We are a small specialist maker of hand-built long-range aircraft, selling through hobby dealers. They keep asking for a 9-inch quadcopter, flown from its live picture, that they can repair themselves.

1. We expect to build 200 a year. Factory cost is to stay under 650 euros without pack and propellers.
2. It flies on 9 x 4.7 propellers: allow 240 mm across the tips, 5 mm bore, hubs 6 to 8 mm thick. Each gives 16 N at 12,700 rpm, in bursts of a few seconds.
3. The pack is one that we already sell: four cells, 14.8 V, 5,000 mAh, 145 x 50 x 35 mm, 520 g, XT90 plug. We want 12 minutes of cruise with a fifth of the charge left.
4. It weighs at most 700 g without pack, propellers and action camera.
5. With propellers and pack off, it fits a case space of 350 x 350 x 150 mm.
6. The pilot's camera is the 19 mm type, set by hand from level to at least 30 degrees up.
7. A 150 g action camera rides on the usual three-prong mount with an M5 thumb screw, through 6 g turns.
8. Control and picture links reach 5 km. A crashed aircraft can be found by sound, even with its pack thrown off.
9. A dealer changes a broken arm in 30 minutes with hand tools. Control boards use the 30.5 mm pattern and motors the 16 to 19 mm patterns. We supply motor spares to our own drawings for seven years.
10. It flies in dry weather, 0 to 35 °C, from short grass.
11. Our shop mills, turns, routes, bends sheet, prints plastics and assembles circuit boards, and moulders, casters and electronics dealers supply us. We have no extraction for carbon-fibre dust, so such parts would be bought in.

**Design reasoning**

## What the brief loads onto the aircraft

At the mass limit, with pack, action camera and about 50 g of propellers, take-off mass is 700 + 520 + 150 + 50 = 1,420 g, or 14 N. Four rotors give 64 N, 4.6 times the weight. Hover needs 3.5 N a rotor, at about 12,700 x √(3.5/16) = 5,900 rpm.

The cases that size things are:
- 16 N upward at each motor
- 0.15 x 9.81 x 6 = 9 N at the action camera
- 4 x 30 = 120 A from the pack at full throttle

## Propellers against the case

I want 30 mm between propeller tips, so neighbouring motors stand at least 270 mm apart. A true X with 390 mm between opposite motors gives 195 x √2 = 275.8 mm, and 35.8 mm between the tips. The arm ends then span about 313 mm each way, inside the 350 mm case.

| Choice | Taken | Alternative, and why it loses |
|---|---|---|
| Frame | four separate arms | A one-piece X needs a 315 mm square blank, 1.4 kg of 5 mm aluminium against about 0.35 kg for four arm blanks. One broken arm scraps it all. |
| Arm material | aluminium, cut here | Bought carbon arms add a supplier's margin to a part that dealers use up. |
| Arm section | 5 mm with a channel underneath | A solid arm of equal mass is 2.5 mm thick and has under a quarter of the stiffness. |
| Pack | strapped underneath | On top, its 145 mm covers the whole roof, where action camera and antenna belong. |
| Drive | direct, 1,200 rpm/V | At 900 rpm/V the same motor loading gives about 9,500 rpm and 9 N. |

## Arms that bend less than 3 mm

Two 2 mm plates clamp the arms up to 50 mm from the centre, which leaves a lever of 145 mm. The root section is 16 x 5 mm with a 10.5 x 3.8 mm channel: second moment 90 mm⁴, farthest fibre 3.1 mm.

- Stress: 16 x 145 x 3.1 / 90 = 80 MPa, far below the yield of 7075-T6, about 500 MPa.
- Deflection: 16 x 145³ / (3 x 71,700 x 90) = 2.5 mm. The channel widens outward, so I estimate 2.7 mm with the root held rigidly. The plates give a little too, so a load test must confirm the 3 mm.

Each arm has two M3 screws, 20.9 mm apart, in solid lands between the channels. The inner four also carry the boards on their 30.5 mm square. Self-clinching nuts in the clamp plate let all eight be driven from below.

## A body in two storeys

Six 25 mm standoffs rise from the clamp plate and two of 32 mm from the bottom plate at the nose. The extra height there takes the pilot's camera. Its side plates stand in slots and are 0.1 mm taller than the standoffs, so the top plate clamps them. An arc slot gives 0 to 35 degrees of tilt. At full tilt the lens rises about 2 mm into a notch in the top plate.

The strap is 24 mm wide and passes between the clinch nuts, which leave 24.2 mm. A 4 mm rubber pad keeps the pack off the screw heads, which stand 1.65 mm proud. Under the pack the strap also holds a 2 mm skid of the pack's own 145 x 50 mm, with a notch in each side that keeps it from sliding along the strap's edge. With the pack off, the skid lies against the pad.

## A motor we can supply spares for

Full throttle takes 30 A x 0.008 N m/A = 0.24 N m. The motor is an outrunner on a bought wound stator, 25 mm across and 8 mm high, good for 20 A steadily and 30 A in bursts. We make base, bell, flux ring and shaft.

The air gap is 0.2 mm, so stator seat and both bearing seats are turned in one chucking. Two 4 x 9 x 4 mm bearings stand 9 mm apart between centres. The propeller nut clamps propeller and bell hub against a flange on the shaft, and the shaft takes hubs 5 to 9 mm thick. Thrust leaves the shaft through an end screw, washer and O-ring into the lower bearing.

## Making 200 a year

| Pieces | Material | Process, and what it asks |
|---|---|---|
| Arms | aluminium 7075-T6 | routed in one set-up, underside up; all pockets open that way |
| Bottom and clamp plates, skid | aluminium 6061-T6 | routed from 2 mm sheet; rounded inner corners |
| Top and camera plates | phenolic laminate | routed; they carry little load |
| Standoffs | aluminium 6061-T6 | turned, tapped from both ends |
| Motor base, bell | aluminium 7075-T6 | turned, then milled; fits from one chucking |
| Flux ring | steel S355 | turned from tube |
| Shaft | steel 42CrMo4 | turned, nickel plated |
| Four mounts and holders | PA12 | nylon powder printing, dyed; 0.2 mm play |
| Battery pad | rubber | cut from sheet |
| Two controllers | FR4 | etched and reflowed |

Moulds for the four plastic pieces would have to be paid off over 200 aircraft a year. Printing needs none. Our shop can do the cutting, printing and board assembly, and no piece is carbon fibre. Anodising, nickel plating and etched bare boards lie outside it, so suppliers for these are still to be found.

## Current, heat and signals

- **Speed controller:** four channels of 40 A against 30 A. A 1,000 µF capacitor floats with the board. Silicone grommets carry both boards.
- **Battery leads:** two 10 AWG leads, tied under the tail tray so that a pull doesn't reach the solder.
- **Motor leads:** three 20 AWG leads lie on top of each arm under zip ties.
- **Video transmitter:** it gives off up to 4 W into the clamp plate through a 25 x 15 mm gap pad squeezed to 1 mm. The drop across it is 4 x 0.001 / (3 x 0.025 x 0.015) = 3.6 K.
- **Links:** control runs at 915 MHz, with the dipole 125 mm out under the front right arm. The picture goes out at 5.8 GHz from an antenna at the tail.
- **Finder:** the buzzer has its own cell, so it sounds without the pack.

Camera, lens, receiver, transmitter, positioning module, buzzer, antennas, bearings and fasteners are bought.

## Building it and changing an arm

1. Build and balance the rotors, then close the motors.
2. Fit clinch nuts, short standoffs and transmitter to the clamp plate.
3. Screw the long standoffs to the bottom plate, lay the arms on it, add the clamp plate and drive eight screws from below.
4. Add motors, pad, skid and strap, then the boards, with capacitor and battery leads already soldered.
5. Add receiver, camera, tail mount and buzzer, then top plate, nose mount, dipole and ties.

To change an arm, the dealer takes off the skid and the top plate, cuts the ties, undoes four motor screws, one arm screw and one stack screw with its nut, and draws the arm outward. The other three stay clamped. A new motor also needs three solder joints.

## Check against the brief

1. **Cost:** not costed, so the 650 euros aren't shown. Material, bought parts and hours at 200 a year have to be priced before release. Own aluminium arms, printed mounts and laminate upper plates serve it.
2. **Propellers and thrust:** the fit is met, with 35.8 mm between tips and room for hubs of 5 to 9 mm against the 6 to 8 asked; thrust is missed under the 90 A limit below, and otherwise to be tested. Motor current and arm stress allow it. The XT90 plug is rated 90 A, and full throttle would draw 120 A through it. The speed controller would then give off an estimated 16 W, which it bears for seconds only and in moving air. The flight controller therefore holds the pack's current to 90 A until the plug's maker confirms 120 A for those seconds; under that limit four rotors pulling evenly get 22.5 A each and give about 16 x (22.5/30)^(2/3) = 13 N, which misses the 16 N.
3. **Cruise:** to be tested. At an estimated 16 A, 4 Ah lasts 15 minutes.
4. **Mass:** to be weighed. The pieces add up to an estimated 596 g before leads, with 38 g of it in the skid.
5. **Case:** met, about 313 x 313 x 132 mm with the battery lead folded in, against 350 x 350 x 150 mm.
6. **Tilt:** met, 0 to 35 degrees where 30 is the least.
7. **Action camera:** to be tested. With its weight 30 mm above the screw, the middle prong alone would see some 13 MPa, which printed PA12 bears, at about 45 MPa. The laminate plate under the mount isn't calculated; its stress under the 9 N has to be worked out before release. PA12 damps little, so the picture may shake; if it does, the mount needs rubber under it.
8. **Links and finder:** range to be tested, since the dipole's middle lies close under a metal arm. The finder has its own supply; how far it is heard is to be tested.
9. **Repair:** patterns met, with a 30.5 mm square for the boards and slots for motor circles of 16 to 19 mm; 30 minutes to be tested. Motor spares are met for the turned pieces only; stators and magnets are bought, which misses "our own drawings". Either we draw them and find makers, or those who set the brief accept a seven-year stock; that is still to be settled.
10. **Weather and grass:** to be tested, at 0 °C and, with windings, speed controller and transmitter measured, at 35 °C. Windings are open and the air gap is small, so grit is a risk; if it gets in, the motor's openings need mesh. The aircraft lands on its pack, and through a bare underside a stone could pierce a cell and set it alight. The strap therefore also holds the aluminium skid under the pack; drop tests have to confirm its 2 mm, and it adds 38 g.

Other trade-offs:
- There is no fuse or switch; the plug isolates.
- I estimate that an arm rings near 47 Hz, which the rotors pass at 2,800 rpm on the way to hover.
- The O-ring lets a rotor rise slightly under thrust.
- The arm's pad covers the windows in the motor base, so from below cooling air enters only through the 1.5 mm gap under the rotor and the notch for the leads. Whether that cools them enough is to be tested: if the windings overheat, the pad must be cut away under those windows.

The model that follows still has the plug rated 90 A, and I won't release it for building until the plug's maker has confirmed the 120 A. Failing that, those who set the brief must choose between a stronger plug on the pack and 13 N a rotor.

design.py (build123d, millimetres) builds the pieces and their assembly, and ends with product, the parts list, where each made piece names the folder of its shop programs. Its other words: bodies: what moves as one, the first standing still; joins: how the copies of a body hold; joints: a tree, each at 0 in the pose drawn; holds_by: the pair that keeps a setting, or hand, or load; stops: copies that meet at the end of a range; cables: drawn only; order: each copy with the way it comes from, and how far; show: about six seconds of the product at work; in_place: wound, tied or threaded where it sits; yearly: how many are made in a year; spec: the ratings, loads, sizes and flows of such a product; drives: what moves each axis; tools: tool points with their payload; balances: it walks, flies, swims or balances. Part 1 of 2:

FILE: design.py
"""The nose points to -x."""

import math

from build123d import *


# ---- Frame: a true X. Along an arm s runs outward from the centre, and t across it.
MOTOR_S = 195
ARM_ANGLES = (45, 135, 315, 225)  # rotors 1 to 4: rear right, front right, rear left, front left
ARM_W = 16
ARM_T, LOWER_T = 5, 2
ARM_WEB, CHANNEL_R = 1.2, 4.5
CHANNELS = (((7, 10), (17, 10)), ((26.5, 10), (37.5, 10)), ((48, 10.5), (181, 12.8)))  # s and width at both ends
PAD_S, PAD_T = 184, 3  # the motor pad is stepped down to this thickness
PLATE_T = 2  # top and camera plates
STRAP_T, SKID_T, BATTERY_PAD_T = 1.6, 2, 4  # the body lies on these; the pad keeps the pack off the screw heads
BOTTOM_Z = STRAP_T + SKID_T + BATTERY_PAD_T
ARM_Z = BOTTOM_Z + LOWER_T
CLAMP_Z = ARM_Z + ARM_T
DECK_Z = CLAMP_Z + LOWER_T
POST_SHORT = 25
TOP_Z = DECK_Z + POST_SHORT
POST_LONG = TOP_Z - ARM_Z
ROOF_Z = TOP_Z + PLATE_T
M2_CLEAR, M3_CLEAR = 2.2, 3.2
STACK = 30.5  # standard flight stack pattern
STACK_S = STACK / math.sqrt(2)
ARM_SCREW_S = 42.5
ROOT_TIP, ROOT_GAP = 4, 0.2  # the mitred roots stop just short of each other
ARM_CORNERS = [(ROOT_TIP, ROOT_TIP - ROOT_GAP, 1), (ARM_W / 2 + ROOT_GAP, ARM_W / 2, 2), (174, ARM_W / 2, 25), (194, 15.5, 30), (213, 9.5, 2)]
ARM_END = (209, 12)
PAD_HOLE_D, PAD_PCD_MIN, PAD_PCD = 8, 16, 19  # motor patterns of 16 to 19 mm
LOBE_S, LOBE_HALF, LOBE_R = 50, 7.5, 7
WAIST_Y, WAIST_R, NOTCH_R = 22, 8, 1.5
LOWER_HALF = 17.5
BOTTOM_NOSE = [(-73.5, 11, 6), (-70.5, LOWER_HALF, 5)]
BOTTOM_TAIL_X, BOTTOM_TAIL_R = 45, 5  # it backs the battery pad
BOTTOM_WINDOWS = ((-59, 18, 12), (-26, 18, 14), (30, 22, 12))  # x, length and width
CLAMP_WINDOWS, LOWER_WINDOW_R = ((-23, 14, 14), (20, 12, 12)), 4
CLAMP_NOSE_X = -35.5
CLAMP_SHOULDER_Y = 19.5
CLAMP_TAIL = [(37, CLAMP_SHOULDER_Y, 4), (41, LOWER_HALF, 6), (65.5, LOWER_HALF, 3.5), (65.5, 8.5, 3.5), (58, 8.5, 3)]
CENTRE_HOLE_D = 10
PRESS_NUT_D, PRESS_NUT_H, PRESS_NUT_SHANK_D, PRESS_NUT_SHANK = 6.3, 1.5, 4.2, 0.9  # M3 self-clinching nut: the 6061 sheet flows into its serrated ring
NOSE_POST, FRONT_POST, REAR_POST, TAIL_POST = (-67.5, 13), (-31, 12.5), (31, 15), (61.5, 13.5)
POST_D, POST_THREAD, POST_EDGE = 5, 8, 0.3
M3, M3_PITCH = 3, 0.5

# ---- Top plate
NOSE_HALF, LENS_NOTCH_HALF = 16.7, 9.3
TOP_NOSE = [(-59, LENS_NOTCH_HALF, 8.5), (-71.3, LENS_NOTCH_HALF, 3.5), (-71.3, NOSE_HALF, 3.5)]
TOP_SIDE = [(-30, NOSE_HALF, 10), (-21.5, 19, 5), (-17.5, 21.7, 4), (21.5, 21.7, 4), (27.5, 18.4, 6), (37, 17, 10), (64.5, 16.5, 3), (69, 9.5, 3)]
SMA_NOTCH_X, SMA_NOTCH_HALF = 67.3, 5.2
TOP_TAIL = [(74.5, 8, 1), (74.5, SMA_NOTCH_HALF, 0.8), (SMA_NOTCH_X, SMA_NOTCH_HALF, 5)]
WINDOW_XS, WINDOW_L, WINDOW_W, WINDOW_R = (-16, -1.5), 10, 16.5, 2
ACCESSORY_X, ACCESSORY_PITCH = -7.5, 23.5
STRAP_SLOT_X, STRAP_SLOT_Y, STRAP_SLOT_L, SLOT_W = 7, 15.8, 39, 1.8
TIE_SLOT_X, TIE_SLOT_PITCH, TIE_SLOT_L = 14.7, 7.5, 5.5
DIAMOND = [(23.5, 0, 0.9), (35, -4.6, 2), (44, 0, 0.9), (35, 4.6, 2)]
VENT = [(33, 11, 0.9), (46, 2.2, 2), (58, 2.2, 0.9), (45, 10, 2)]
TAIL_HOLE_X, TAIL_HOLE_D = 62, 6

# ---- Camera and its plates
CAMERA_X, CAMERA_Z, CAMERA_TILT, CAMERA_TILT_MAX = -55, TOP_Z - 15, 15, 35  # height and tilt
CAMERA_W, CAMERA_FRONT, CAMERA_BACK, CAMERA_THREAD = 19, 8.5, 5.5, 4.5  # 19 mm micro camera with two M2 holes in each side
LENS_D, LENS_NECK_D, LENS_NECK, LENS_L = 17, 12, 1.5, 10.5
CAMERA_PLATE_Y = (CAMERA_W + PLATE_T) / 2
CAMERA_PLATE_L, TAB_L, TAB_RELIEF_R, TAB_PLAY = 13, 5, 0.9, 0.1
TAB_SLOT_L, TAB_SLOT_W = TAB_L - 0.5, PLATE_T + TAB_PLAY  # the round ends leave the tab's corners 0.07 each way
SHOULDER_NIP = 0.1  # the shoulders stand taller than the standoffs, so the top plate springs over them and clamps them
CAMERA_WINDOW, CAMERA_WINDOW_OFF = (7, 4, 1.5), 10.5
TILT_SCREW_Z = 5.5  # a second screw in an arc slot clamps the tilt and ends its range
WAVE_WASHER_D, WAVE_WASHER_T = 5, 0.5  # under each camera screw

# ---- Motor 2508, heights from the arm's upper face
SPOKE_ANGLES = (58, 62, 15, 27)
BASE_D, BASE_T, BASE_EDGE = 28, 3, 0.5
BASE_WINDOW_IN, BASE_WINDOW_OUT, BASE_WINDOW_W, BASE_WINDOW_R = 7.5, 12, 6.4, 1.5
STATOR_D, STATOR_H, STATOR_Z, STATOR_BORE = 25, 8, 5.5, 11
STATOR_SEAT_D, TUBE_D, TUBE_TOP = 13, STATOR_BORE - 0.04, 14  # 0.04 for the bond line
TEETH, TOOTH_W, YOKE_D, TOOTH_TIP, SLOT_GAP = 12, 2, 14, 0.8, 1.6
COIL_IN, COIL_OUT, COIL_W_IN, COIL_W_OUT, COIL_HEAD = 7.3, 11.3, 3.6, 5.4, 1.6
BEARING_D, BEARING_BORE, BEARING_W, BEARING_RING_D = 9, 4, 4, 5.6  # bearing 684
BEARING_ZS = (1, TUBE_TOP - BEARING_W)
SEAT_PRESS, JOURNAL_PLAY = 0.01, 0.005  # N7 and g5: the rotor slides out of its bearings by hand
BEARING_SEAT_D, BEARING_SHOULDER_D = BEARING_D - SEAT_PRESS, 7.6
AIR_GAP, MAGNETS, MAGNET_T, MAGNET_ARC, MAGNET_GLUE = 0.2, 14, 1.6, 21, 0.03
BELL_D, RING_Z, RING_TOP = 31, 4.5, 15.5
RING_BORE = STATOR_D + 2 * (AIR_GAP + MAGNET_T)
SPIGOT_D, SPIGOT_Z = RING_BORE + 0.07, STATOR_Z + STATOR_H  # pressed 0.07 into the flux ring
SKIRT_Z, NOTCH_PLAY = SPIGOT_Z - 1.5, 0.3  # the spigot runs on as a skirt with a notch for each magnet; play in degrees
BELL_BORE, BELL_ROOF_Z, RIM_Z, SPOKE_TIP_Z, HUB_Z, HUB_D = 26, 16, 17.5, 18.5, 19.5, 14
SPOKES, SPOKE_ROOT_W, SPOKE_TIP_W, SPOKE_R = 5, 3.6, 2, 1.4
LEAD_IN = 0.3
PROP_D, PROP_PITCH = 5, 0.8  # M5 propeller shaft
JOURNAL_D, COLLAR_D = BEARING_BORE - JOURNAL_PLAY, 5.5  # the collar stands on the upper inner ring
FLANGE_D, FLANGE_Z = 7.5, BELL_ROOF_Z - 1.2  # under the hub, it takes the pull of the propeller nut
SHAFT_SEAT_D = PROP_D + 0.015  # H7/r6 in the hub, sealed with retaining compound
O_RING_CORD, O_RING_ROOM = 1, 0.8  # squeezed by a fifth
SHAFT_Z, SHAFT_L = BEARING_ZS[0] - O_RING_ROOM, 35
SHAFT_TOP = SHAFT_Z + SHAFT_L
PROP_HUB, PROP_THREAD_Z = 8, 24  # the lock nut stands where it would clamp a propeller's hub; the shaft takes hubs 5 to 9 thick
END_SCREW, END_PITCH, END_THREAD = 2.5, 0.45, 6
SHAFT_BORE, SHAFT_BORE_L, DRILL_ANGLE = END_SCREW - END_PITCH, 8, 140  # drilled from each end, to a depth
WASHER_D, WASHER_BORE, WASHER_T = 6, 2.7, 0.5

# ---- Boards
BOARD_T, BOARD_HOLE_D = 1.6, 4
GROMMET_D, GROMMET_FOOT, GROMMET_HEAD = 6, 4, 2
GROMMET_H = GROMMET_FOOT + BOARD_T + GROMMET_HEAD
STACK_Z = DECK_Z + PRESS_NUT_H
ESC_Z = STACK_Z + GROMMET_FOOT
FC_Z = ESC_Z + GROMMET_H
ESC_L, ESC_W, ESC_R = 50, 42, 6  # room for 24 transistors of 5 x 6
ESC_TAB_X, ESC_TAB_HALF, ESC_TAB_R = 32, 11, 1.2  # a tab at the tail carries battery pads and capacitor
FC_L, FC_R = 37, 3
PHASE_PADS = ((21.9, 9.2), (8.7, 19.2), (2.9, 19.2))  # of the rear right motor
BATTERY_PAD, BATTERY_LAND, CAPACITOR_PAD = (28.4, 7.4), 6, (20.5, 2.5)
SOCKET_DEPTH, SOCKET_H, SOCKET_INSET, PLUG_OUT, PLUG_IN = 4.25, 2.9, 0.7, 1.8, 3  # JST SH, 1 mm pitch
PLUG_GRIP = 0.06  # the plug's friction lock
# Each socket: pins, end of its board (-1 nose, 1 tail), y, side (1 above), board. Only the 9 V one has five pins
SOCKETS = {
    "esc": (8, -1, 0, 1, "esc"), "harness": (8, -1, -4, 1, "fc"), "receiver": (4, -1, 7, 1, "fc"), "gps": (4, 1, -7, 1, "fc"),
    "video": (5, 1, -7.5, -1, "fc"), "camera": (3, -1, 7, -1, "fc"), "buzzer": (3, 1, 7, 1, "fc"),
}
SOCKET_PINS = (8, 5, 4, 3)
VTX_X, VTX_L, VTX_T, VTX_PITCH, VTX_SPACER, VTX_SPACER_D = 44.5, 26, 1.2, 20, 1, 4  # 20 mm pattern
VTX_SHIELD, VTX_SOCKET = (15, 15, 2.2), (4, 7, 2.9)
VTX_Z = DECK_Z + VTX_SPACER
GAP_PAD = (25, 15, 1.2)  # squeezed to the spacers' height, it leads the transmitter's heat into the frame
CAPACITOR_X, CAPACITOR_D, CAPACITOR_L, CAPACITOR_LEAD_D, CAPACITOR_HOLE_D = 24, 10, 20, 0.6, 0.8
CUSHION, CUSHION_UNDER = (7, 7, 3), 2.4  # the capacitor is stuck to its own board and floats with it, 5 above the transmitter
CAPACITOR_Z = ESC_Z + BOARD_T + CUSHION_UNDER + CAPACITOR_D / 2
BUZZER, BUZZER_Y, BUZZER_Z = (20, 11, 9), 19, DECK_Z + 8
BUZZER_X = REAR_POST[0] + POST_D / 2 + BUZZER[0] / 2
SOUNDER_D, SOUNDER_H, SOUNDER_OFF = 10, 4, 3.5
RECEIVER, RECEIVER_X, RECEIVER_Y = (5, 19, 12.6), -42, 12.5  # a 12 x 19 nano receiver in its heat shrink, on edge
SLEEVE_WALL, SLEEVE_L, SLEEVE_FOOT, PRINT_PLAY = 1.2, 20, 11.6, 0.2

# ---- Nose mount: three prongs to the action camera standard, the middle one 3 thick between gaps of 3.2, for an M5 thumb screw
MOUNT_T, MOUNT_EDGE = 2.4, 0.8
MOUNT_TAIL = [(-27.3, NOSE_HALF, 3.8), (-27.3, 7.8, 3.8), (-37.5, 7.8, 2)]
PRONG_X, PRONG_Z, PRONG_D, PRONG_T, PRONG_GAP, PRONG_BOLT_D = -50, 11.5, 15, 3, 3.2, 5.3
PRONG_HALF, PRONG_FOOT_X, PRONG_BLEND, PRONG_FLOOR = 8.2, -39, 7, 0.6
NUT_AF, NUT_H, NUT_Y, NUT_BOSS_D = 8, 4.7, 6.7, 12.5  # the thumb screw's nut lies in a boss on the right prong
NUT_BARB, NUT_BARB_L, NUT_BARB_W = 0.2, 0.8, 2  # it snaps in past two barbs

# ---- Tail mount, video antenna and positioning module
ANTENNA_X, ANTENNA_LEAN = 71.5, 22
SMA_D, SMA_PITCH, SMA_AF, SMA_NUT_H, SMA_HOLE_D = 6.35, 0.706, 8, 2, 6.6  # SMA bulkhead socket, 1/4-36
SMA_SEAT, SMA_SEAT_T, SMA_SEAT_L, SMA_TOP, SMA_TAIL = -7, 4, 15, 4, 3.5  # along the antenna from the top plate's face
SMA_PLUG_H, ANTENNA_SLEEVE_D, ANTENNA_SLEEVE, STEM_D = 8, 5.6, 21, 3.6
ANTENNA_NECK_D, ANTENNA_NECK, ANTENNA_HEAD, ANTENNA_HEAD_D, ANTENNA_HEAD_L = 6, 64, 71, 16.5, 22
TAIL_SLEEVE_D, CHEEK_IN, CHEEK_TOP, TAIL_WALL_T, TAIL_WALL_TOP = 8.4, 9.5, DECK_Z + 21, 2.4, DECK_Z + 17
RIBS, RIB_D, RIB_CRUSH, RIB_LEAD = 3, 1.2, 0.05, 1.5  # crush ribs in each sleeve grip its standoff
GPS_X, GPS_L, GPS_H = 78.5, 25, 7.5
TRAY_T, TRAY_RIM, TRAY_RIM_H = 4, 1.1, 6
GPS_LEAD_Y, GPS_LEAD_Z, GPS_LEAD_HOLE = -5, DECK_Z + 8, (7, 4)

# ---- Dipole, under the front right arm
DIPOLE_S, DIPOLE_Z, DIPOLE_L, DIPOLE_D, DIPOLE_TIP_D, DIPOLE_TIP_L = 125, 3, 150, 2.2, 3.2, 14
DIPOLE_BODY_D, DIPOLE_BODY_L, DIPOLE_STEM_D, DIPOLE_STEM_L = 5, 28, 4, 22
HOLDER_BAR_W, HOLDER_BAR_L, HOLDER_IN, HOLDER_OUT = 12, 38, 102, 139
CLIP_IN, CLIP_T, CLIP_SLIT, CLIP_ROOT_Z, CLIP_BARB, CLIP_GRIP = 4, 0.8, 0.7, 6.4, 0.3, 0.08  # two pairs of jaws snap round the dipole's body
EAR_S, EAR_ROOT, EAR_TIP, EAR_REACH, EAR_T = 109, 12, 6, 14, 2

# ---- Leads, ties, strap and plug
PHASE_WIRE_D, BATTERY_WIRE_D, COAX_D, CORE_D = 1.8, 5.3, 1.2, 0.8
TIE_W, TIE_T, TIE_HEAD = 2.5, 1, (4.4, 3.6, 4)
TIE_SS = ((63, 139), (60, 135), (63, 147), (61, 135))
ROOT_TIE_S, ROOT_WIRE_T, ROOT_WIRE_Z = 37.5, 4.5, DECK_Z + 3
WIRE_BOWS = (-2.5, 2.5, 1.5, 1)
# Each phase lead's way onto the board, with heights from its pad
PHASE_WAYS = (((22.5, 25.5, -4), (21, 18.5, 1)), ((20, 26, -4), (15, 22, -0.5)), ((17.5, 25.5, -4.5), (9, 21, 0)))
SHRINK_S, SHRINK_L, SHRINK_WALL = 176, 8, 0.3
BUZZER_TIE_Z = BUZZER_Z + 6
RELIEF_X, RELIEF_Y, RELIEF_HALF = 84, -3.5, BATTERY_WIRE_D + 0.1  # a tie holds the battery leads under the tail mount's tray
RELIEF_TOP = TRAY_T - TIE_T - 2 * PRINT_PLAY
BATTERY_WIRE_Z = ESC_Z + BOARD_T + BATTERY_WIRE_D / 2
BUNDLE_X = 39  # a tie nests the capacitor on both battery leads
BUNDLE_Y = math.sqrt(((CAPACITOR_D + BATTERY_WIRE_D) / 2) ** 2 - (CAPACITOR_Z - BATTERY_WIRE_Z) ** 2)
STRAP_W = 24
BUCKLE_Y, BUCKLE_SPAN, BUCKLE_WIRE_D, BUCKLE_L = -29.5, 6, 2, 29
BUCKLE_Z = DECK_Z + STRAP_T + BUCKLE_WIRE_D / 2
STRAP_BACK_Y = 26.5
STRAP_LOOP = [(-46, STRAP_T / 2, 25), (-74, 22, 9), (-66, 34, 7), (-46, 27, 20)]
BATTERY_PAD_REAR = [(26, 21, 4), (31, 17, 4), (BOTTOM_TAIL_X, 17, BOTTOM_TAIL_R)]  # centred on the strap and nearly as wide as the pack
BATTERY_PAD_WINDOW, BATTERY_PAD_HOLE_D = (74, 19, 4), 6.5  # the stack screws' heads lie sunk in these holes
SKID_SIDE = [(-72.5, 25, 5), (-12.5, 25, 1), (-12.5, 22, 1.5), (12.5, 22, 1.5), (12.5, 25, 1), (72.5, 25, 5)]  # as long and wide as the pack, notched for the strap
SKID_EDGE = 0.5  # spares strap and pack
XT90_AT, XT90_TURN = (155, -14), -3
XT90_W, XT90_H, XT90_L, XT90_CAP_W, XT90_CAP_L, XT90_PITCH = 21, 10.3, 31, 18.5, 11, 11
XT90_SEAM, XT90_LATCH, XT90_GRIP = 0.4, (3, 5), (7, 12)  # the cap's seam and latch window, and a shallow finger grip

ON_FLOOR = (Align.CENTER, Align.CENTER, Align.MIN)
UP = (0, 0, 1)


def contour(corners, plane=Plane.XY):
    """A polygon whose corners (x, y, radius) are rounded."""
    with BuildSketch() as shape:
        Polygon(*[corner[:2] for corner in corners], align=None)
        for x, y, radius in corners:
            if radius:
                fillet(shape.vertices().sort_by_distance((x, y, 0))[0], radius)
    return plane * shape.sketch


def mirrored(corners):
    return [(x, -y, radius) for x, y, radius in reversed(corners)]


def both_sides(corners):
    return mirrored(corners)[::-1] + corners[::-1]


def pair(*spots):
    return [(x, side * y) for x, y in spots for side in (1, -1)]


def on_arm(angle, s, t=0):
    a = math.radians(angle)
    return s * math.cos(a) - t * math.sin(a), s * math.sin(a) + t * math.cos(a)


def on_arms(s):
    return [on_arm(angle, s) for angle in ARM_ANGLES]


def lobes(front_y, rear_y):
    """One side of a lower plate, from the notch ahead of the front arm to the notch behind the rear arm."""
    shift = LOBE_HALF * math.sqrt(2)
    rear, front = ARM_ANGLES[:2]
    return [
        (-front_y - shift, front_y, NOTCH_R),
        *[(*on_arm(front, LOBE_S, t), LOBE_R) for t in (LOBE_HALF, -LOBE_HALF)],
        (shift - WAIST_Y, WAIST_Y, WAIST_R), (WAIST_Y - shift, WAIST_Y, WAIST_R),
        *[(*on_arm(rear, LOBE_S, t), LOBE_R) for t in (LOBE_HALF, -LOBE_HALF)],
        (rear_y + shift, rear_y, NOTCH_R),
    ]


def turned(profile):
    """The half section (radius, z) of a round piece."""
    return contour([(r, z, 0) for r, z in profile], Plane.XZ)


def arm_channel(ends):
    return contour(both_sides([(s, width / 2, CHANNEL_R) for s, width in ends]))


def make_arm():
    with BuildPart() as arm:
        extrude(contour([*mirrored(ARM_CORNERS)[::-1], (ARM_END[0], 0, ARM_END[1]), *ARM_CORNERS[::-1]]), ARM_T, dir=UP)
        with BuildSketch():
            with Locations((STACK_S, 0), (ARM_SCREW_S, 0)):
                Circle(M3_CLEAR / 2)
            with Locations((MOTOR_S, 0)):
                Circle(PAD_HOLE_D / 2)
                with PolarLocations((PAD_PCD_MIN + PAD_PCD) / 4, 4, 45):
                    SlotCenterToCenter((PAD_PCD - PAD_PCD_MIN) / 2, M3_CLEAR)
        extrude(amount=ARM_T, mode=Mode.SUBTRACT)
        for ends in CHANNELS:
            extrude(arm_channel(ends), ARM_T - ARM_WEB, dir=UP, mode=Mode.SUBTRACT)
        with Locations((PAD_S, 0)):
            Box(3 * ARM_W, 3 * ARM_W, ARM_T - PAD_T, align=(Align.MIN, Align.CENTER, Align.MIN), mode=Mode.SUBTRACT)
    return arm.part


def lower_windows(windows):
    with BuildSketch() as openings:
        for x, length, width in windows:
            with Locations((x, 0)):
                RectangleRounded(length, width, LOWER_WINDOW_R)
    return openings.sketch


def tab_slots():
    with BuildSketch() as slots:
        with Locations(*pair((CAMERA_X, CAMERA_PLATE_Y))):
            SlotCenterToCenter(TAB_SLOT_L, TAB_SLOT_W)
    return slots.sketch


def make_bottom_plate():
    with BuildPart() as plate:
        extrude(contour(both_sides([*BOTTOM_NOSE, *lobes(LOWER_HALF, LOWER_HALF), (BOTTOM_TAIL_X, LOWER_HALF, BOTTOM_TAIL_R)])), LOWER_T, dir=UP)
        for openings in (tab_slots(), lower_windows(BOTTOM_WINDOWS)):
            extrude(openings, LOWER_T, mode=Mode.SUBTRACT)
        Hole(CENTRE_HOLE_D / 2)
        with Locations(*on_arms(STACK_S), *on_arms(ARM_SCREW_S), *pair(NOSE_POST)):
            Hole(M3_CLEAR / 2)
        with Locations(*pair(FRONT_POST, REAR_POST), *vtx_holes()[:2]):  # the key's way to the screws under the clamp plate
            Hole(M3_CLEAR / 2)
    return plate.part


def vtx_holes():
    return pair((VTX_X - VTX_PITCH / 2, VTX_PITCH / 2), (VTX_X + VTX_PITCH / 2, VTX_PITCH / 2))


def make_clamp_plate():
    with BuildPart() as plate:
        extrude(contour(both_sides([(CLAMP_NOSE_X, LOWER_HALF, 2.5), *lobes(LOWER_HALF, CLAMP_SHOULDER_Y), *CLAMP_TAIL])), LOWER_T, dir=UP)
        extrude(lower_windows(CLAMP_WINDOWS), LOWER_T, mode=Mode.SUBTRACT)
        Hole(CENTRE_HOLE_D / 2)
        with Locations(*on_arms(STACK_S), *on_arms(ARM_SCREW_S)):
            Hole(PRESS_NUT_SHANK_D / 2)
        with Locations(*pair(FRONT_POST, REAR_POST, TAIL_POST)):
            Hole(M3_CLEAR / 2)
        with Locations(*vtx_holes()):
            Hole(M2_CLEAR / 2)
    return plate.part


def make_top_plate():
    with BuildPart() as plate:
        extrude(contour(both_sides([*TOP_NOSE, *TOP_SIDE, *TOP_TAIL])), PLATE_T, dir=UP)
        with BuildSketch():
            with Locations(*[(x, 0) for x in WINDOW_XS]):
                RectangleRounded(WINDOW_L, WINDOW_W, WINDOW_R)
            with Locations(*pair((STRAP_SLOT_X, STRAP_SLOT_Y))):
                SlotOverall(STRAP_SLOT_L, SLOT_W)
            with Locations((TIE_SLOT_X, 0)), GridLocations(TIE_SLOT_PITCH, TIE_SLOT_PITCH, 2, 2):
                SlotOverall(TIE_SLOT_L, SLOT_W)
        extrude(amount=PLATE_T, mode=Mode.SUBTRACT)
        for opening in (contour(DIAMOND), contour(VENT), contour(mirrored(VENT)), tab_slots()):
            extrude(opening, PLATE_T, dir=UP, mode=Mode.SUBTRACT)
        with Locations(*pair(NOSE_POST, FRONT_POST, REAR_POST, TAIL_POST)):
            Hole(M3_CLEAR / 2)
        with Locations((ACCESSORY_X, 0)), GridLocations(ACCESSORY_PITCH, ACCESSORY_PITCH, 2, 2):
            Hole(M2_CLEAR / 2)
        with Locations((TAIL_HOLE_X, 0)):
            Hole(TAIL_HOLE_D / 2)
    return plate.part


def make_camera_plate():
    """Lies flat, with the pivot at its origin and y up"""
    low, high = ARM_Z - CAMERA_Z, TOP_Z - CAMERA_Z
    middle, height = (low + high) / 2, POST_LONG + SHOULDER_NIP
    with BuildPart() as plate:
        with BuildSketch():
            with Locations((0, middle)):
                Rectangle(CAMERA_PLATE_L, height)
                Rectangle(TAB_L, POST_LONG + 2 * PLATE_T)
                with GridLocations(TAB_L + 2 * TAB_RELIEF_R, height, 2, 2):
                    Circle(TAB_RELIEF_R, mode=Mode.SUBTRACT)
            with Locations(*pair((0, CAMERA_WINDOW_OFF))):
                RectangleRounded(*CAMERA_WINDOW, mode=Mode.SUBTRACT)
            with BuildLine(mode=Mode.PRIVATE) as swing:
                CenterArc((0, 0), TILT_SCREW_Z, 90, -CAMERA_TILT_MAX)
            SlotArc(swing.edge(), M2_CLEAR, mode=Mode.SUBTRACT)
        extrude(amount=PLATE_T)
        Hole(M2_CLEAR / 2)
    return plate.part


def standoff(length):
    with BuildPart() as post:
        Cylinder(POST_D / 2, length, align=ON_FLOOR)
        chamfer(post.edges().filter_by(GeomType.CIRCLE), POST_EDGE)
        Hole((M3 - M3_PITCH) / 2)
        with Locations((0, 0, 0), (0, 0, length - POST_THREAD)):
            Cylinder(M3 / 2, POST_THREAD, align=ON_FLOOR, mode=Mode.SUBTRACT)
    return post.part


def make_short_standoff():
    return standoff(POST_SHORT)


def make_long_standoff():
    return standoff(POST_LONG)


def make_skid():
    """Lies under the pack, or against the battery pad when the pack is off."""
    with BuildPart() as skid:
        extrude(contour(both_sides(SKID_SIDE)), SKID_T, dir=UP)
        levels = skid.edges().group_by(Axis.Z)
        chamfer([edge for level in (levels[0], levels[-1]) for edge in level], SKID_EDGE)
    return skid.part


def make_battery_pad():
    front = [(-x, y, radius) for x, y, radius in reversed(BATTERY_PAD_REAR)]
    with BuildPart() as pad:
        extrude(contour(both_sides([*front, *BATTERY_PAD_REAR])), BATTERY_PAD_T, dir=UP)
        with BuildSketch():
            RectangleRounded(*BATTERY_PAD_WINDOW)
        extrude(amount=BATTERY_PAD_T, mode=Mode.SUBTRACT)
        with Locations(*on_arms(STACK_S)):
            Hole(BATTERY_PAD_HOLE_D / 2)
    return pad.part


# ---- Motor
def base_openings():
    """Three cooling windows, and a notch toward -x for the phase leads"""
    with BuildSketch() as openings:
        with PolarLocations((BASE_WINDOW_IN + BASE_WINDOW_OUT) / 2, 3, -90, 270):
            RectangleRounded(BASE_WINDOW_OUT - BASE_WINDOW_IN, BASE_WINDOW_W, BASE_WINDOW_R)
        with Locations((-BASE_WINDOW_IN, 0)):
            RectangleRounded(BASE_D - 2 * BASE_WINDOW_IN, BASE_WINDOW_W, BASE_WINDOW_R, align=(Align.MAX, Align.CENTER))
    return openings.sketch


def make_motor_base():
    seat, shoulder, lower, upper = BEARING_SEAT_D / 2, BEARING_SHOULDER_D / 2, BEARING_ZS[0] + BEARING_W, BEARING_ZS[1]
    with BuildPart() as base:
        revolve(turned([
            (seat + LEAD_IN, 0), (BASE_D / 2, 0), (BASE_D / 2, BASE_T - BASE_EDGE), (BASE_D / 2 - BASE_EDGE, BASE_T), (STATOR_SEAT_D / 2, BASE_T),
            (STATOR_SEAT_D / 2, STATOR_Z), (TUBE_D / 2, STATOR_Z), (TUBE_D / 2, TUBE_TOP - LEAD_IN), (TUBE_D / 2 - LEAD_IN, TUBE_TOP),
            (seat + LEAD_IN, TUBE_TOP), (seat, TUBE_TOP - LEAD_IN), (seat, upper), (shoulder, upper), (shoulder, lower), (seat, lower), (seat, LEAD_IN)]), Axis.Z)
        extrude(base_openings(), BASE_T, mode=Mode.SUBTRACT)
        with PolarLocations(PAD_PCD / 2, 4, 45):
            Hole(M3 / 2)
    return base.part


def between_spokes(outer_d):
    """The five fields between hub and spokes, out to a diameter."""
    taper = (SPOKE_ROOT_W - SPOKE_TIP_W) / (BELL_D - HUB_D)
    half = lambda r: SPOKE_ROOT_W / 2 - taper * (r - HUB_D / 2)
    inner, outer = HUB_D / 2 - 1, outer_d / 2 + 1
    with BuildSketch() as fields:
        Circle(outer_d / 2)
        Circle(HUB_D / 2, mode=Mode.SUBTRACT)
        with PolarLocations(0, SPOKES):
            Polygon((inner, -half(inner)), (outer, -half(outer)), (outer, half(outer)), (inner, half(inner)), align=None, mode=Mode.SUBTRACT)
        fillet([v for v in fields.vertices() if abs(v.Y) > 0.01], SPOKE_R)
    return fields.sketch


def make_bell():
    with BuildPart() as notch:
        with BuildSketch(Plane.XZ.rotated((0, 0, -NOTCH_PLAY / 2))), Locations((STATOR_D / 2, SKIRT_Z)):
            Rectangle((BELL_D - STATOR_D) / 2, SPIGOT_Z - SKIRT_Z, align=Align.MIN)
        revolve(axis=Axis.Z, revolution_arc=MAGNET_ARC + NOTCH_PLAY)
    with BuildPart() as bell:
        revolve(turned([
            (PROP_D / 2 + LEAD_IN, BELL_ROOF_Z), (BELL_BORE / 2, BELL_ROOF_Z), (BELL_BORE / 2, SKIRT_Z), (SPIGOT_D / 2 - LEAD_IN, SKIRT_Z),
            (SPIGOT_D / 2, SKIRT_Z + LEAD_IN), (SPIGOT_D / 2, RING_TOP), (BELL_D / 2, RING_TOP), (BELL_D / 2, SPOKE_TIP_Z - LEAD_IN),
            (BELL_D / 2 - LEAD_IN, SPOKE_TIP_Z), (HUB_D / 2 - 1, HUB_Z), (PROP_D / 2, HUB_Z), (PROP_D / 2, BELL_ROOF_Z + LEAD_IN)]), Axis.Z)
        extrude(Pos(0, 0, RIM_Z) * between_spokes(BELL_D + 6), HUB_Z - RIM_Z, mode=Mode.SUBTRACT)
        extrude(Pos(0, 0, BELL_ROOF_Z) * between_spokes(BELL_BORE - 0.2), RIM_Z - BELL_ROOF_Z, mode=Mode.SUBTRACT)
        with PolarLocations(0, MAGNETS):
            add(notch.part, mode=Mode.SUBTRACT)
    return bell.part


def make_flux_ring():
    with BuildPart() as ring:
        with Locations((0, 0, RING_Z)):
            Cylinder(BELL_D / 2, RING_TOP - RING_Z, align=ON_FLOOR)
        Hole(RING_BORE / 2)
        chamfer(ring.edges().filter_by(GeomType.CIRCLE).group_by(Axis.Z)[-1].sort_by(SortBy.RADIUS)[0], LEAD_IN)
        chamfer(ring.edges().filter_by(GeomType.CIRCLE).group_by(Axis.Z)[0].sort_by(SortBy.RADIUS)[-1], LEAD_IN)
    return ring.part


def make_motor_shaft():
    bore, point = SHAFT_BORE / 2, SHAFT_BORE / 2 / math.tan(math.radians(DRILL_ANGLE / 2))
    low, high, tip = SHAFT_Z + SHAFT_BORE_L, SHAFT_TOP - SHAFT_BORE_L, PROP_PITCH * 0.75
    with BuildPart() as shaft:
        revolve(turned([
            (END_SCREW / 2, SHAFT_Z), (JOURNAL_D / 2 - LEAD_IN, SHAFT_Z), (JOURNAL_D / 2, SHAFT_Z + LEAD_IN), (JOURNAL_D / 2, TUBE_TOP), (COLLAR_D / 2, TUBE_TOP),
            (COLLAR_D / 2, FLANGE_Z), (FLANGE_D / 2, FLANGE_Z), (FLANGE_D / 2, BELL_ROOF_Z), (SHAFT_SEAT_D / 2, BELL_ROOF_Z), (SHAFT_SEAT_D / 2, HUB_Z),
            (PROP_D / 2, HUB_Z + LEAD_IN), (PROP_D / 2, SHAFT_TOP - tip), (PROP_D / 2 - tip, SHAFT_TOP), (bore, SHAFT_TOP), (bore, high + point), (0, high),
            (0, low), (bore, low - point), (bore, SHAFT_Z + END_THREAD), (END_SCREW / 2, SHAFT_Z + END_THREAD)]), Axis.Z)
    return shaft.part


def make_stator_core():
    with BuildPart() as core:
        with BuildSketch(Plane.XY.offset(STATOR_Z)):
            Circle(STATOR_D / 2)
            Circle(STATOR_D / 2 - TOOTH_TIP, mode=Mode.SUBTRACT)
            with PolarLocations(STATOR_D / 2, TEETH, 180 / TEETH):
                Rectangle(4 * TOOTH_TIP, SLOT_GAP, mode=Mode.SUBTRACT)
            with PolarLocations(0, TEETH):
                Rectangle((STATOR_D - TOOTH_TIP) / 2, TOOTH_W, align=(Align.MIN, Align.CENTER))
            Circle(YOKE_D / 2)
            Circle(STATOR_BORE / 2, mode=Mode.SUBTRACT)
        extrude(amount=STATOR_H)
    return core.part


def make_winding():
    middle = STATOR_Z + STATOR_H / 2
    with BuildPart() as coil:
        for radius, width in ((COIL_IN, COIL_W_IN), (COIL_OUT, COIL_W_OUT)):
            with BuildSketch(Plane.YZ.offset(radius)), Locations((0, middle)):
                RectangleRounded(width, STATOR_H + 2 * COIL_HEAD, (width - TOOTH_W) / 2 + 0.5)
        loft()
        with Locations((0, 0, middle)):
            Box(STATOR_D, TOOTH_W, STATOR_H, mode=Mode.SUBTRACT)
    with BuildPart() as winding:
        with PolarLocations(0, TEETH):
            add(coil.part)
        with BuildSketch(Plane.XY.offset(STATOR_Z - COIL_HEAD + 0.4)):  # the links from coil to coil
            Circle(COIL_IN + 0.8)
            Circle(COIL_IN - 0.3, mode=Mode.SUBTRACT)
        extrude(amount=0.8)
    return winding.part


def make_magnet():
    with BuildPart() as magnet:
        with BuildSketch(Plane.XZ), Locations((STATOR_D / 2 + AIR_GAP, STATOR_Z)):
            Rectangle(MAGNET_T - MAGNET_GLUE, STATOR_H, align=Align.MIN)
        revolve(axis=Axis.Z, revolution_arc=MAGNET_ARC)
    return magnet.part


def tube(outside, inside, height):
    with BuildPart() as part:
        Cylinder(outside / 2, height, align=ON_FLOOR)
        Hole(inside / 2)
    return part.part


def make_o_ring():
    with BuildPart() as ring:
        Torus((BEARING_BORE + O_RING_CORD) / 2, O_RING_CORD / 2)
    return ring.part


# ---- Boards and what sits on them
def board(outline):
    with BuildPart() as plate:
        extrude(contour(outline), BOARD_T, dir=UP)
        with GridLocations(STACK, STACK, 2, 2):
            Hole(BOARD_HOLE_D / 2)
    return plate.part


ESC_OUTLINE = both_sides([(-ESC_L / 2, ESC_W / 2, ESC_R), (ESC_L / 2, ESC_W / 2, ESC_R), (ESC_L / 2, ESC_TAB_HALF, ESC_TAB_R), (ESC_TAB_X, ESC_TAB_HALF, ESC_TAB_R)])
FC_OUTLINE = both_sides([(end * FC_L / 2, FC_L / 2, FC_R) for end in (-1, 1)])


def make_speed_controller():
    with BuildPart() as plate:
        add(board(ESC_OUTLINE))
        with Locations(*pair(CAPACITOR_PAD)):
            Hole(CAPACITOR_HOLE_D / 2)
    return plate.part


def make_flight_controller():
    return board(FC_OUTLINE)


def make_grommet():
    with BuildPart() as grommet:
        Cylinder(GROMMET_D / 2, GROMMET_H, align=ON_FLOOR)
        chamfer(grommet.edges().filter_by(GeomType.CIRCLE), 0.5)
        with BuildSketch(Plane.XY.offset(GROMMET_FOOT)):
            Circle(GROMMET_D)
            Circle(BOARD_HOLE_D / 2, mode=Mode.SUBTRACT)
        extrude(amount=BOARD_T, mode=Mode.SUBTRACT)
        Hole(M3 / 2)
    return grommet.part


def plug_section(pins, grip=0):
    """Chamfered at one corner, so that the plug goes in one way only."""
    half, low, high = pins / 2 + 0.4 + grip / 2, 0.5, SOCKET_H - 0.5
    return contour([(-half, low, 0), (half, low, 0), (half, high - 0.5, 0), (half - 0.5, high, 0), (-half, high, 0)], Plane.YZ)


def make_socket(pins):
    with BuildPart() as socket:
        Box(SOCKET_DEPTH, pins + 2, SOCKET_H, align=(Align.MAX, Align.CENTER, Align.MIN))
        extrude(plug_section(pins), PLUG_IN, dir=(-1, 0, 0), mode=Mode.SUBTRACT)
    return socket.part


def make_plug(pins):
    with BuildPart() as plug:
        with Locations((0, 0, SOCKET_H / 2)):
            Box(PLUG_OUT, pins + 2, SOCKET_H - 0.4, align=(Align.MIN, Align.CENTER, Align.CENTER))
        extrude(plug_section(pins, PLUG_GRIP), PLUG_IN, dir=(-1, 0, 0))
    return plug.part


def socket_place(name):
    """The middle of a socket's mouth, on the board's face."""
    _, end, y, side, on = SOCKETS[name]
    length, z = (ESC_L, ESC_Z) if on == "esc" else (FC_L, FC_Z)
    return Plane((end * (length / 2 - SOCKET_INSET), y, z + BOARD_T * (side > 0)), x_dir=(end, 0, 0), z_dir=(0, 0, side)).location


def make_capacitor():
    back, drop = CAPACITOR_PAD[0] - CAPACITOR_X, ESC_Z - CAPACITOR_Z
    with BuildPart() as capacitor:
        with BuildSketch(Plane.YZ):
            Circle(CAPACITOR_D / 2)
        extrude(amount=CAPACITOR_L)
        fillet(capacitor.edges().filter_by(GeomType.CIRCLE), 0.8)
        for y in (CAPACITOR_PAD[1], -CAPACITOR_PAD[1]):
            with BuildLine() as lead:
                FilletPolyline((0, y, 0), (back, y, 0), (back, y, drop), radius=2)
            with BuildSketch(Plane.YZ), Locations((y, 0)):
                Circle(CAPACITOR_LEAD_D / 2)
            sweep(path=lead.line)
    return capacitor.part


def make_cushion():
    with BuildPart() as cushion:
        Box(*CUSHION, align=ON_FLOOR)
        with BuildSketch(Plane.YZ), Locations((0, CUSHION_UNDER + CAPACITOR_D / 2)):
            Circle(CAPACITOR_D / 2)
        extrude(amount=CUSHION[0], both=True, mode=Mode.SUBTRACT)
    return cushion.part


def make_video_transmitter():
    with BuildPart() as vtx:
        with BuildSketch():
            RectangleRounded(VTX_L, VTX_L, 3)
        extrude(amount=VTX_T)
        with Locations((0, 0, VTX_T)):
            Box(*VTX_SHIELD, align=ON_FLOOR)
            with PolarLocations((VTX_L - VTX_SOCKET[0]) / 2 - SOCKET_INSET, 2, -90, 180):  # supply socket to the left, coaxial socket to the tail
                Box(*VTX_SOCKET, align=ON_FLOOR)
        with GridLocations(VTX_PITCH, VTX_PITCH, 2, 2):
            Hole(M2_CLEAR / 2)
    return vtx.part


def make_gap_pad():
    with BuildPart() as pad:
        Box(*GAP_PAD, align=ON_FLOOR)
    return pad.part


def module(size, radius):
    with BuildPart() as block:
        Box(*size, align=ON_FLOOR)
        fillet(block.edges(), radius)
    return block.part


def make_buzzer():
    with BuildPart() as buzzer:
        Box(*BUZZER, align=ON_FLOOR)
        fillet(buzzer.edges().filter_by(Axis.Z), 1.5)
        with Locations((SOUNDER_OFF, 0, BUZZER[2])):
            Cylinder(SOUNDER_D / 2, SOUNDER_H, align=ON_FLOOR)
        fillet(buzzer.edges().group_by(Axis.Z)[-1], 0.8)
        with Locations((SOUNDER_OFF, 0, BUZZER[2] + SOUNDER_H)):
            Hole(1, 1)
    return buzzer.part


def make_camera():
    """Looks along -x, with the pivot along y."""
    with BuildPart() as case:
        with BuildSketch(Plane.YZ.offset(-CAMERA_FRONT)):
            RectangleRounded(CAMERA_W, CAMERA_W, 2.5)
        extrude(amount=CAMERA_FRONT + CAMERA_BACK)
        chamfer(case.edges().group_by(Axis.X)[0], 0.8)
        with Locations((0, 0, 0), (0, 0, TILT_SCREW_Z)), Locations(Plane.XZ.offset(CAMERA_W / 2), Plane.ZX.offset(CAMERA_W / 2)):
            Hole(1, CAMERA_THREAD)
    return case.part


def make_lens():
    front = -CAMERA_FRONT - LENS_L
    with BuildPart() as lens:
        with BuildSketch(Plane.YZ.offset(front)):
            Circle(LENS_D / 2)
        extrude(amount=LENS_L - LENS_NECK)
        fillet(lens.edges().sort_by(Axis.X)[0], 2)
        with BuildSketch(Plane.YZ.offset(-CAMERA_FRONT)):
            Circle(LENS_NECK_D / 2)
        extrude(amount=-LENS_NECK)
        with BuildSketch(Plane.YZ.offset(front)):  # the front glass lies inside its rim
            Circle(LENS_NECK_D / 2)
        extrude(amount=0.6, mode=Mode.SUBTRACT)
    return lens.part


def make_nose_mount():
    radius, flat = PRONG_D / 2, (NUT_AF + PRINT_PLAY) / 2
    with BuildPart() as prongs:
        with BuildSketch(Plane.XZ):
            with BuildLine():
                foot = Line((PRONG_X - radius, MOUNT_T), (PRONG_FOOT_X, MOUNT_T))
                lean = math.degrees(math.atan2(PRONG_FOOT_X - PRONG_X - radius, PRONG_Z - MOUNT_T))
                crown = CenterArc((PRONG_X, PRONG_Z), radius, lean, 180 - lean)
                Line(foot @ 1, crown @ 0)
                Line(crown @ 1, foot @ 0)
            make_face()
        extrude(amount=PRONG_HALF + PRONG_BLEND, both=True)
        for side in (1, -1):
            flank = [(side * PRONG_HALF, MOUNT_T, PRONG_BLEND), (side * 2 * NOSE_HALF, MOUNT_T, 0), (side * 2 * NOSE_HALF, 2 * PRONG_D, 0), (side * PRONG_HALF, 2 * PRONG_D, 0)]
            extrude(contour(flank, Plane.YZ.offset(PRONG_X)), PRONG_D, both=True, mode=Mode.SUBTRACT)
        with Locations(*[(*spot, MOUNT_T + PRONG_FLOOR) for spot in pair((PRONG_X, (PRONG_T + PRONG_GAP) / 2))]):
            Box(2 * PRONG_D, PRONG_GAP, 2 * PRONG_D, align=ON_FLOOR, mode=Mode.SUBTRACT)
        with BuildSketch(Plane.XZ.offset(-NUT_Y)), Locations((PRONG_X, PRONG_Z)):
            Circle(NUT_BOSS_D / 2)
        extrude(amount=-NUT_H - NUT_BARB_L)
        with BuildSketch(Plane.XZ.offset(-NUT_Y)), Locations((PRONG_X, PRONG_Z)):
            RegularPolygon(flat, 6, major_radius=False)
        extrude(amount=-2 * NUT_H, mode=Mode.SUBTRACT)
        barb = [(NUT_Y + NUT_H, NUT_AF / 2 - NUT_BARB, 0), (NUT_Y + NUT_H + NUT_BARB_L, flat, 0), (NUT_Y + NUT_H, flat, 0)]
        for outline in (barb, mirrored(barb)):
            extrude(contour(outline, Plane(Pos(PRONG_X, 0, PRONG_Z) * Plane.YZ.location)), NUT_BARB_W / 2, both=True)
        with Locations(Plane.XZ), Locations((PRONG_X, PRONG_Z)):
            Hole(PRONG_BOLT_D / 2)
    with BuildPart() as mount:
        extrude(contour(both_sides([*TOP_NOSE, *MOUNT_TAIL])), MOUNT_T, dir=UP)
        fillet(mount.edges().group_by(Axis.Z)[-1], MOUNT_EDGE)
        add(prongs.part)
        with Locations(*pair(NOSE_POST, FRONT_POST)):
            Hole((M3_CLEAR + PRINT_PLAY) / 2)
    return mount.part


ANTENNA_PLACE = Pos(ANTENNA_X, 0, ROOF_Z) * Rot(0, ANTENNA_LEAN, 0)


def make_tail_mount():
    """Stands on the clamp plate; its sleeves go over the tail standoffs."""
    (post_x, post_y), wall_x = TAIL_POST, GPS_X - PRINT_PLAY
    tray_half = GPS_L / 2 + PRINT_PLAY + TRAY_RIM
    seat = Plane(Pos(0, 0, -DECK_Z) * ANTENNA_PLACE).offset(SMA_SEAT)
    cheek = [(post_x, CHEEK_IN + 1, 0), (post_x + 3, CHEEK_IN, 0), (wall_x, CHEEK_IN, 0), (wall_x, tray_half, 2), (post_x + 10, post_y + 1.5, 6), (post_x, post_y + 1.5, 0)]
    with BuildPart() as mount:
        with Locations(*pair(TAIL_POST)):
            Cylinder(TAIL_SLEEVE_D / 2, POST_SHORT, align=ON_FLOOR)
        for outline in (cheek, mirrored(cheek)):
            extrude(contour(outline), CHEEK_TOP - DECK_Z, dir=UP)
        with Locations((wall_x, 0)):
            Box(TAIL_WALL_T, 2 * CHEEK_IN, TAIL_WALL_TOP - DECK_Z, align=(Align.MAX, Align.CENTER, Align.MIN))
        with BuildSketch(seat), Locations((1.5, 0)):
            Rectangle(SMA_SEAT_L, 2 * CHEEK_IN + 2)
        extrude(amount=-SMA_SEAT_T)
        with Locations((wall_x - 2, 0)):
            Box(GPS_L + 2, 2 * tray_half, TRAY_RIM_H, align=(Align.MIN, Align.CENTER, Align.MIN))
        with Locations((wall_x, 0, TRAY_T)):
            Box(GPS_L + 2, GPS_L + 2 * PRINT_PLAY, TRAY_RIM_H, align=(Align.MIN, Align.CENTER, Align.MIN), mode=Mode.SUBTRACT)
        with Locations(*pair(TAIL_POST)):
            Hole(POST_D / 2 + PRINT_PLAY)
        with BuildPart(mode=Mode.PRIVATE) as rib:
            with Locations((0, 0, RIB_LEAD)):
                Cylinder(RIB_D / 2, POST_SHORT - 2 * RIB_LEAD, align=ON_FLOOR)
            chamfer(rib.edges().filter_by(GeomType.CIRCLE), LEAD_IN)
        with Locations(*pair(TAIL_POST)), PolarLocations((POST_D + RIB_D) / 2 - RIB_CRUSH, RIBS):
            add(rib.part)
        with BuildSketch(Plane.YZ.offset(RELIEF_X)), Locations((RELIEF_Y, 0)):  # the relief tie's way, under the positioning module
            Rectangle(2 * (RELIEF_HALF + TIE_T + PRINT_PLAY), 2 * TRAY_T)
            Rectangle(2 * (RELIEF_HALF - PRINT_PLAY), 2 * RELIEF_TOP, mode=Mode.SUBTRACT)
        extrude(amount=TIE_W / 2 + PRINT_PLAY, both=True, mode=Mode.SUBTRACT)
        with Locations(seat):
            Hole(SMA_HOLE_D / 2, SMA_SEAT_T)
        with Locations((wall_x - 1, GPS_LEAD_Y, GPS_LEAD_Z - DECK_Z)):
            Box(4, *GPS_LEAD_HOLE, mode=Mode.SUBTRACT)
    return mount.part


def make_receiver_holder():
    width, height = RECEIVER[0] + 2 * PRINT_PLAY, RECEIVER[2] + 2 * PRINT_PLAY
    with BuildPart() as sleeve:
        with BuildSketch(Plane.XZ):
            Rectangle(SLEEVE_FOOT, SLEEVE_WALL, align=(Align.CENTER, Align.MIN))
            with Locations((0, SLEEVE_WALL + height / 2)):
                RectangleRounded(width + 2 * SLEEVE_WALL, height + 2 * SLEEVE_WALL, SLEEVE_WALL)
                Rectangle(width, height, mode=Mode.SUBTRACT)
        extrude(amount=SLEEVE_L / 2, both=True)
    return sleeve.part

def make_dipole_holder():
    """In the arm's axes, with the dipole over its origin; the channels open downward, and jaws in them grip its body at both ends."""
    ear_x = EAR_S - DIPOLE_S
    ear = [(ear_x - EAR_ROOT / 2, ARM_W / 2, 0), (ear_x - EAR_TIP / 2, EAR_REACH, 1), (ear_x + EAR_TIP / 2, EAR_REACH, 1), (ear_x + EAR_ROOT / 2, ARM_W / 2, 0)]
    with BuildPart() as holder:
        Box(HOLDER_BAR_W, HOLDER_BAR_L, ARM_Z, align=ON_FLOOR)
        chamfer(holder.edges().filter_by(Axis.Y), 1)
        with Locations((HOLDER_IN - DIPOLE_S, 0, TIE_T)):
            Box(HOLDER_OUT - HOLDER_IN, ARM_W, ARM_Z - TIE_T, align=(Align.MIN, Align.CENTER, Align.MIN))
        extrude(contour(both_sides(ear), Plane.XY.offset(ARM_Z - EAR_T)), EAR_T, dir=UP)
        with Locations(*[(*spot, ARM_Z) for spot in pair((ear_x, ARM_W / 2 + TIE_T / 2 + PRINT_PLAY))]):
            Box(TIE_W + 3 * PRINT_PLAY, TIE_T + 2 * PRINT_PLAY, 2 * EAR_T, mode=Mode.SUBTRACT)
        for plane, d, length, both in ((Plane.XZ, DIPOLE_BODY_D, DIPOLE_BODY_L / 2 + PRINT_PLAY, True), (Plane.XZ, DIPOLE_D, HOLDER_BAR_L, True), (Plane.YZ, DIPOLE_STEM_D, -HOLDER_BAR_L, False)):
            with BuildSketch(plane), Locations((0, DIPOLE_Z - ARM_Z / 2)):
                SlotCenterToCenter(ARM_Z, d + 2 * PRINT_PLAY, rotation=90)
            extrude(amount=length, both=both, mode=Mode.SUBTRACT)
        radius, mouth, length = (DIPOLE_BODY_D - CLIP_GRIP) / 2, DIPOLE_BODY_D / 2 - CLIP_BARB, DIPOLE_BODY_L / 2 - CLIP_IN - CLIP_SLIT
        back = radius + CLIP_T
        for side in (1, -1):
            middle = side * (CLIP_IN + length / 2)
            with Locations((0, middle)):
                Box(2 * (back + CLIP_SLIT), length + 2 * CLIP_SLIT, CLIP_ROOT_Z, align=ON_FLOOR, mode=Mode.SUBTRACT)
            with BuildSketch(Plane.XZ.offset(-middle)):
                Rectangle(2 * back, CLIP_ROOT_Z, align=(Align.CENTER, Align.MIN))
                Polygon((-radius - LEAD_IN / 2, 0), (radius + LEAD_IN / 2, 0), (mouth, DIPOLE_Z / 2), (mouth, DIPOLE_Z), (-mouth, DIPOLE_Z), (-mouth, DIPOLE_Z / 2),
                        align=None, mode=Mode.SUBTRACT)
                with Locations((0, DIPOLE_Z)):
                    Circle(radius, mode=Mode.SUBTRACT)
                    Rectangle(2 * radius, CLIP_ROOT_Z - DIPOLE_Z, align=(Align.CENTER, Align.MIN), mode=Mode.SUBTRACT)
                with Locations((0, DIPOLE_Z + DIPOLE_BODY_D / 2)):  # the jaws press the body against this ridge
                    Rectangle(radius, CLIP_ROOT_Z - DIPOLE_Z - DIPOLE_BODY_D / 2, align=(Align.CENTER, Align.MIN))
            extrude(amount=length / 2, both=True)
    return holder.part


# ---- Antennas
def make_dipole():
    with BuildPart() as dipole:
        with Locations(Plane.XZ):
            with Locations((0, 0, (DIPOLE_L - DIPOLE_TIP_L) / 2), (0, 0, (DIPOLE_TIP_L - DIPOLE_L) / 2)):
                Cylinder(DIPOLE_TIP_D / 2, DIPOLE_TIP_L)
            fillet(dipole.edges().filter_by(GeomType.CIRCLE), 1)
            Cylinder(DIPOLE_D / 2, DIPOLE_L - DIPOLE_TIP_L)
            Cylinder(DIPOLE_BODY_D / 2, DIPOLE_BODY_L)
        with BuildSketch(Plane.YZ):
            Circle(DIPOLE_STEM_D / 2)
        extrude(amount=-DIPOLE_STEM_L)
    return dipole.part


def hex_nut(across_flats, height, bore):
    with BuildPart() as nut:
        with BuildSketch():
            RegularPolygon(across_flats / 2, 6, major_radius=False)
        extrude(amount=height)
        Hole(bore / 2)
    return nut.part


def make_sma_socket():
    flange = SMA_SEAT - SMA_SEAT_T
    with BuildPart() as socket:
        with BuildSketch(Plane.XY.offset(flange)):
            RegularPolygon(SMA_AF / 2, 6, major_radius=False)
        extrude(amount=-SMA_NUT_H)
        with Locations((0, 0, flange)):
            Cylinder(SMA_D / 2, SMA_TOP - flange, align=ON_FLOOR)
            Cylinder(1.5, SMA_TAIL, align=(Align.CENTER, Align.CENTER, Align.MAX))
    return socket.part


def make_antenna_plug():
    with BuildPart() as plug:
        with BuildSketch():
            RegularPolygon(SMA_AF / 2, 6, major_radius=False)
        extrude(amount=SMA_PLUG_H - 2)
        Cylinder(SMA_AF / 2 - 0.2, SMA_PLUG_H, align=ON_FLOOR)
        Cylinder(SMA_D / 2, SMA_TOP, align=ON_FLOOR, mode=Mode.SUBTRACT)
    return plug.part


def make_video_antenna():
    top, head = ANTENNA_HEAD + ANTENNA_HEAD_L, ANTENNA_HEAD_D / 2
    with BuildPart() as antenna:
        revolve(contour([
            (0, SMA_PLUG_H, 0), (ANTENNA_SLEEVE_D / 2, SMA_PLUG_H, 0), (ANTENNA_SLEEVE_D / 2, ANTENNA_SLEEVE, 0), (STEM_D / 2, ANTENNA_SLEEVE + 3, 0),
            (STEM_D / 2, ANTENNA_NECK, 0), (ANTENNA_NECK_D / 2, ANTENNA_NECK + 1.5, 0), (ANTENNA_NECK_D / 2, ANTENNA_HEAD, 0), (head, ANTENNA_HEAD, 4),
            (head, top, 4), (0, top, 0)], Plane.XZ), Axis.Z)
    return antenna.part


# ---- Ties, strap and plug
def arm_tie(low, high, wire_t, wire_z, head_z):
    """Drawn tight round an arm from low to high and over its three leads; the head lies toward -y."""
    half, reach, crown = ARM_W / 2, PHASE_WIRE_D * 1.5, wire_z + PHASE_WIRE_D / 2 + 0.1
    inside = contour([(-half, low, 0), (half, low, 0), (half, high, 0), (wire_t + reach, crown, 0), (wire_t - reach, crown, 0), (-half, high, 0)])
    with BuildPart() as tie:
        with BuildSketch(Plane.YZ):
            offset(inside, TIE_T)
            add(inside, mode=Mode.SUBTRACT)
        extrude(amount=TIE_W / 2, both=True)
        with Locations((0, -half - TIE_T / 2, head_z)):
            Box(*TIE_HEAD, align=(Align.CENTER, Align.MAX, Align.CENTER))
    return tie.part


def make_buzzer_tie():
    """Round the buzzer and the standoff ahead of it."""
    near, far, low, high = BUZZER_X - BUZZER[0] / 2, BUZZER_X + BUZZER[0] / 2, BUZZER_Y - BUZZER[1] / 2, BUZZER_Y + BUZZER[1] / 2
    left, bottom = REAR_POST[0] - POST_D / 2, REAR_POST[1] - POST_D / 2
    inside = contour([(left, bottom, POST_D / 2), (near + 2, bottom, 0), (far, low, 1), (far, high, 1), (near, high, 1), (left, REAR_POST[1] + 2, 1)])
    with BuildPart() as tie:
        with BuildSketch():
            offset(inside, TIE_T)
            add(inside, mode=Mode.SUBTRACT)
        extrude(amount=TIE_W)
        with Locations(Pos(left + 0.6, high - 2.4, TIE_W / 2) * Rot(0, 0, 56)):
            Box(*TIE_HEAD)
        extrude(inside, TIE_HEAD[2], both=True, mode=Mode.SUBTRACT)
    return tie.part


def make_relief_tie():
    """Under both battery leads and through the tail mount's tray, with its head underneath."""
    low, radius = -BATTERY_WIRE_D, BATTERY_WIRE_D / 2
    inside = contour([(-RELIEF_HALF, low, radius), (RELIEF_HALF, low, radius), (RELIEF_HALF, RELIEF_TOP, 0), (-RELIEF_HALF, RELIEF_TOP, 0)])
    with BuildPart() as tie:
        with BuildSketch(Plane.YZ):
            offset(inside, TIE_T)
            add(inside, mode=Mode.SUBTRACT)
        extrude(amount=TIE_W / 2, both=True)
        with Locations((0, 0, low - TIE_T / 2)):
            Box(*TIE_HEAD, align=(Align.CENTER, Align.CENTER, Align.MAX))
    return tie.part


def make_capacitor_tie():
    """Over the capacitor and under both battery leads, with its head on top."""
    drop, wire, can = CAPACITOR_Z - BATTERY_WIRE_Z, BATTERY_WIRE_D / 2, CAPACITOR_D / 2
    slope = math.atan2(drop, BUNDLE_Y) + math.asin((can - wire) / (can + wire))
    peak, low = can / math.cos(slope), -drop - wire
    half = (peak - low) / math.tan(slope)
    inside = contour([(-half, low, wire), (half, low, wire), (0, peak, can)])
    with BuildPart() as tie:
        with BuildSketch(Plane.YZ):
            offset(inside, TIE_T)
            add(inside, mode=Mode.SUBTRACT)
        extrude(amount=TIE_W / 2, both=True)
        with Locations((0, 0, can + TIE_T / 2)):
            Box(*TIE_HEAD, align=ON_FLOOR)
    return tie.part


def make_lead_sleeve():
    with BuildPart() as sleeve:
        with BuildSketch(Plane.YZ), Locations((0, PHASE_WIRE_D / 2 + SHRINK_WALL)):
            SlotCenterToCenter(2 * PHASE_WIRE_D, PHASE_WIRE_D + 2 * SHRINK_WALL)
            SlotCenterToCenter(2 * PHASE_WIRE_D, PHASE_WIRE_D, mode=Mode.SUBTRACT)
        extrude(amount=SHRINK_L / 2, both=True)
    return sleeve.part


def make_strap():
    """Over the clamp plate, round the right side and under the body; its slack stands out to the left."""
    eyes = [(BUCKLE_Y + side * BUCKLE_SPAN / 2, BUCKLE_Z) for side in (1, -1)]
    deck = DECK_Z + STRAP_T / 2
    run = [(eyes[0][0], deck, 0), (STRAP_BACK_Y, deck, 5), (STRAP_BACK_Y, STRAP_T / 2, 4.5), *STRAP_LOOP, (*eyes[1], 0)]
    with BuildPart() as strap:
        with BuildSketch(Plane.YZ):
            with BuildLine():
                FilletPolyline(*[corner[:2] for corner in run], radius=[corner[2] for corner in run[1:-1]])
                offset(amount=STRAP_T / 2)
            make_face()
            with Locations(*eyes):
                Circle(BUCKLE_WIRE_D / 2 + STRAP_T - 0.1)
                Circle(BUCKLE_WIRE_D / 2, mode=Mode.SUBTRACT)
        extrude(amount=STRAP_W / 2, both=True)
    return strap.part


def make_buckle():
    with BuildPart() as buckle:
        with BuildSketch(Plane.YZ), Locations((BUCKLE_SPAN / 2, 0)):
            Circle(BUCKLE_WIRE_D / 2)
        x, y = BUCKLE_L / 2, BUCKLE_SPAN / 2
        sweep(path=contour([(x, y, 2), (-x, y, 2), (-x, -y, 2), (x, -y, 2)]).wire())
    return buckle.part
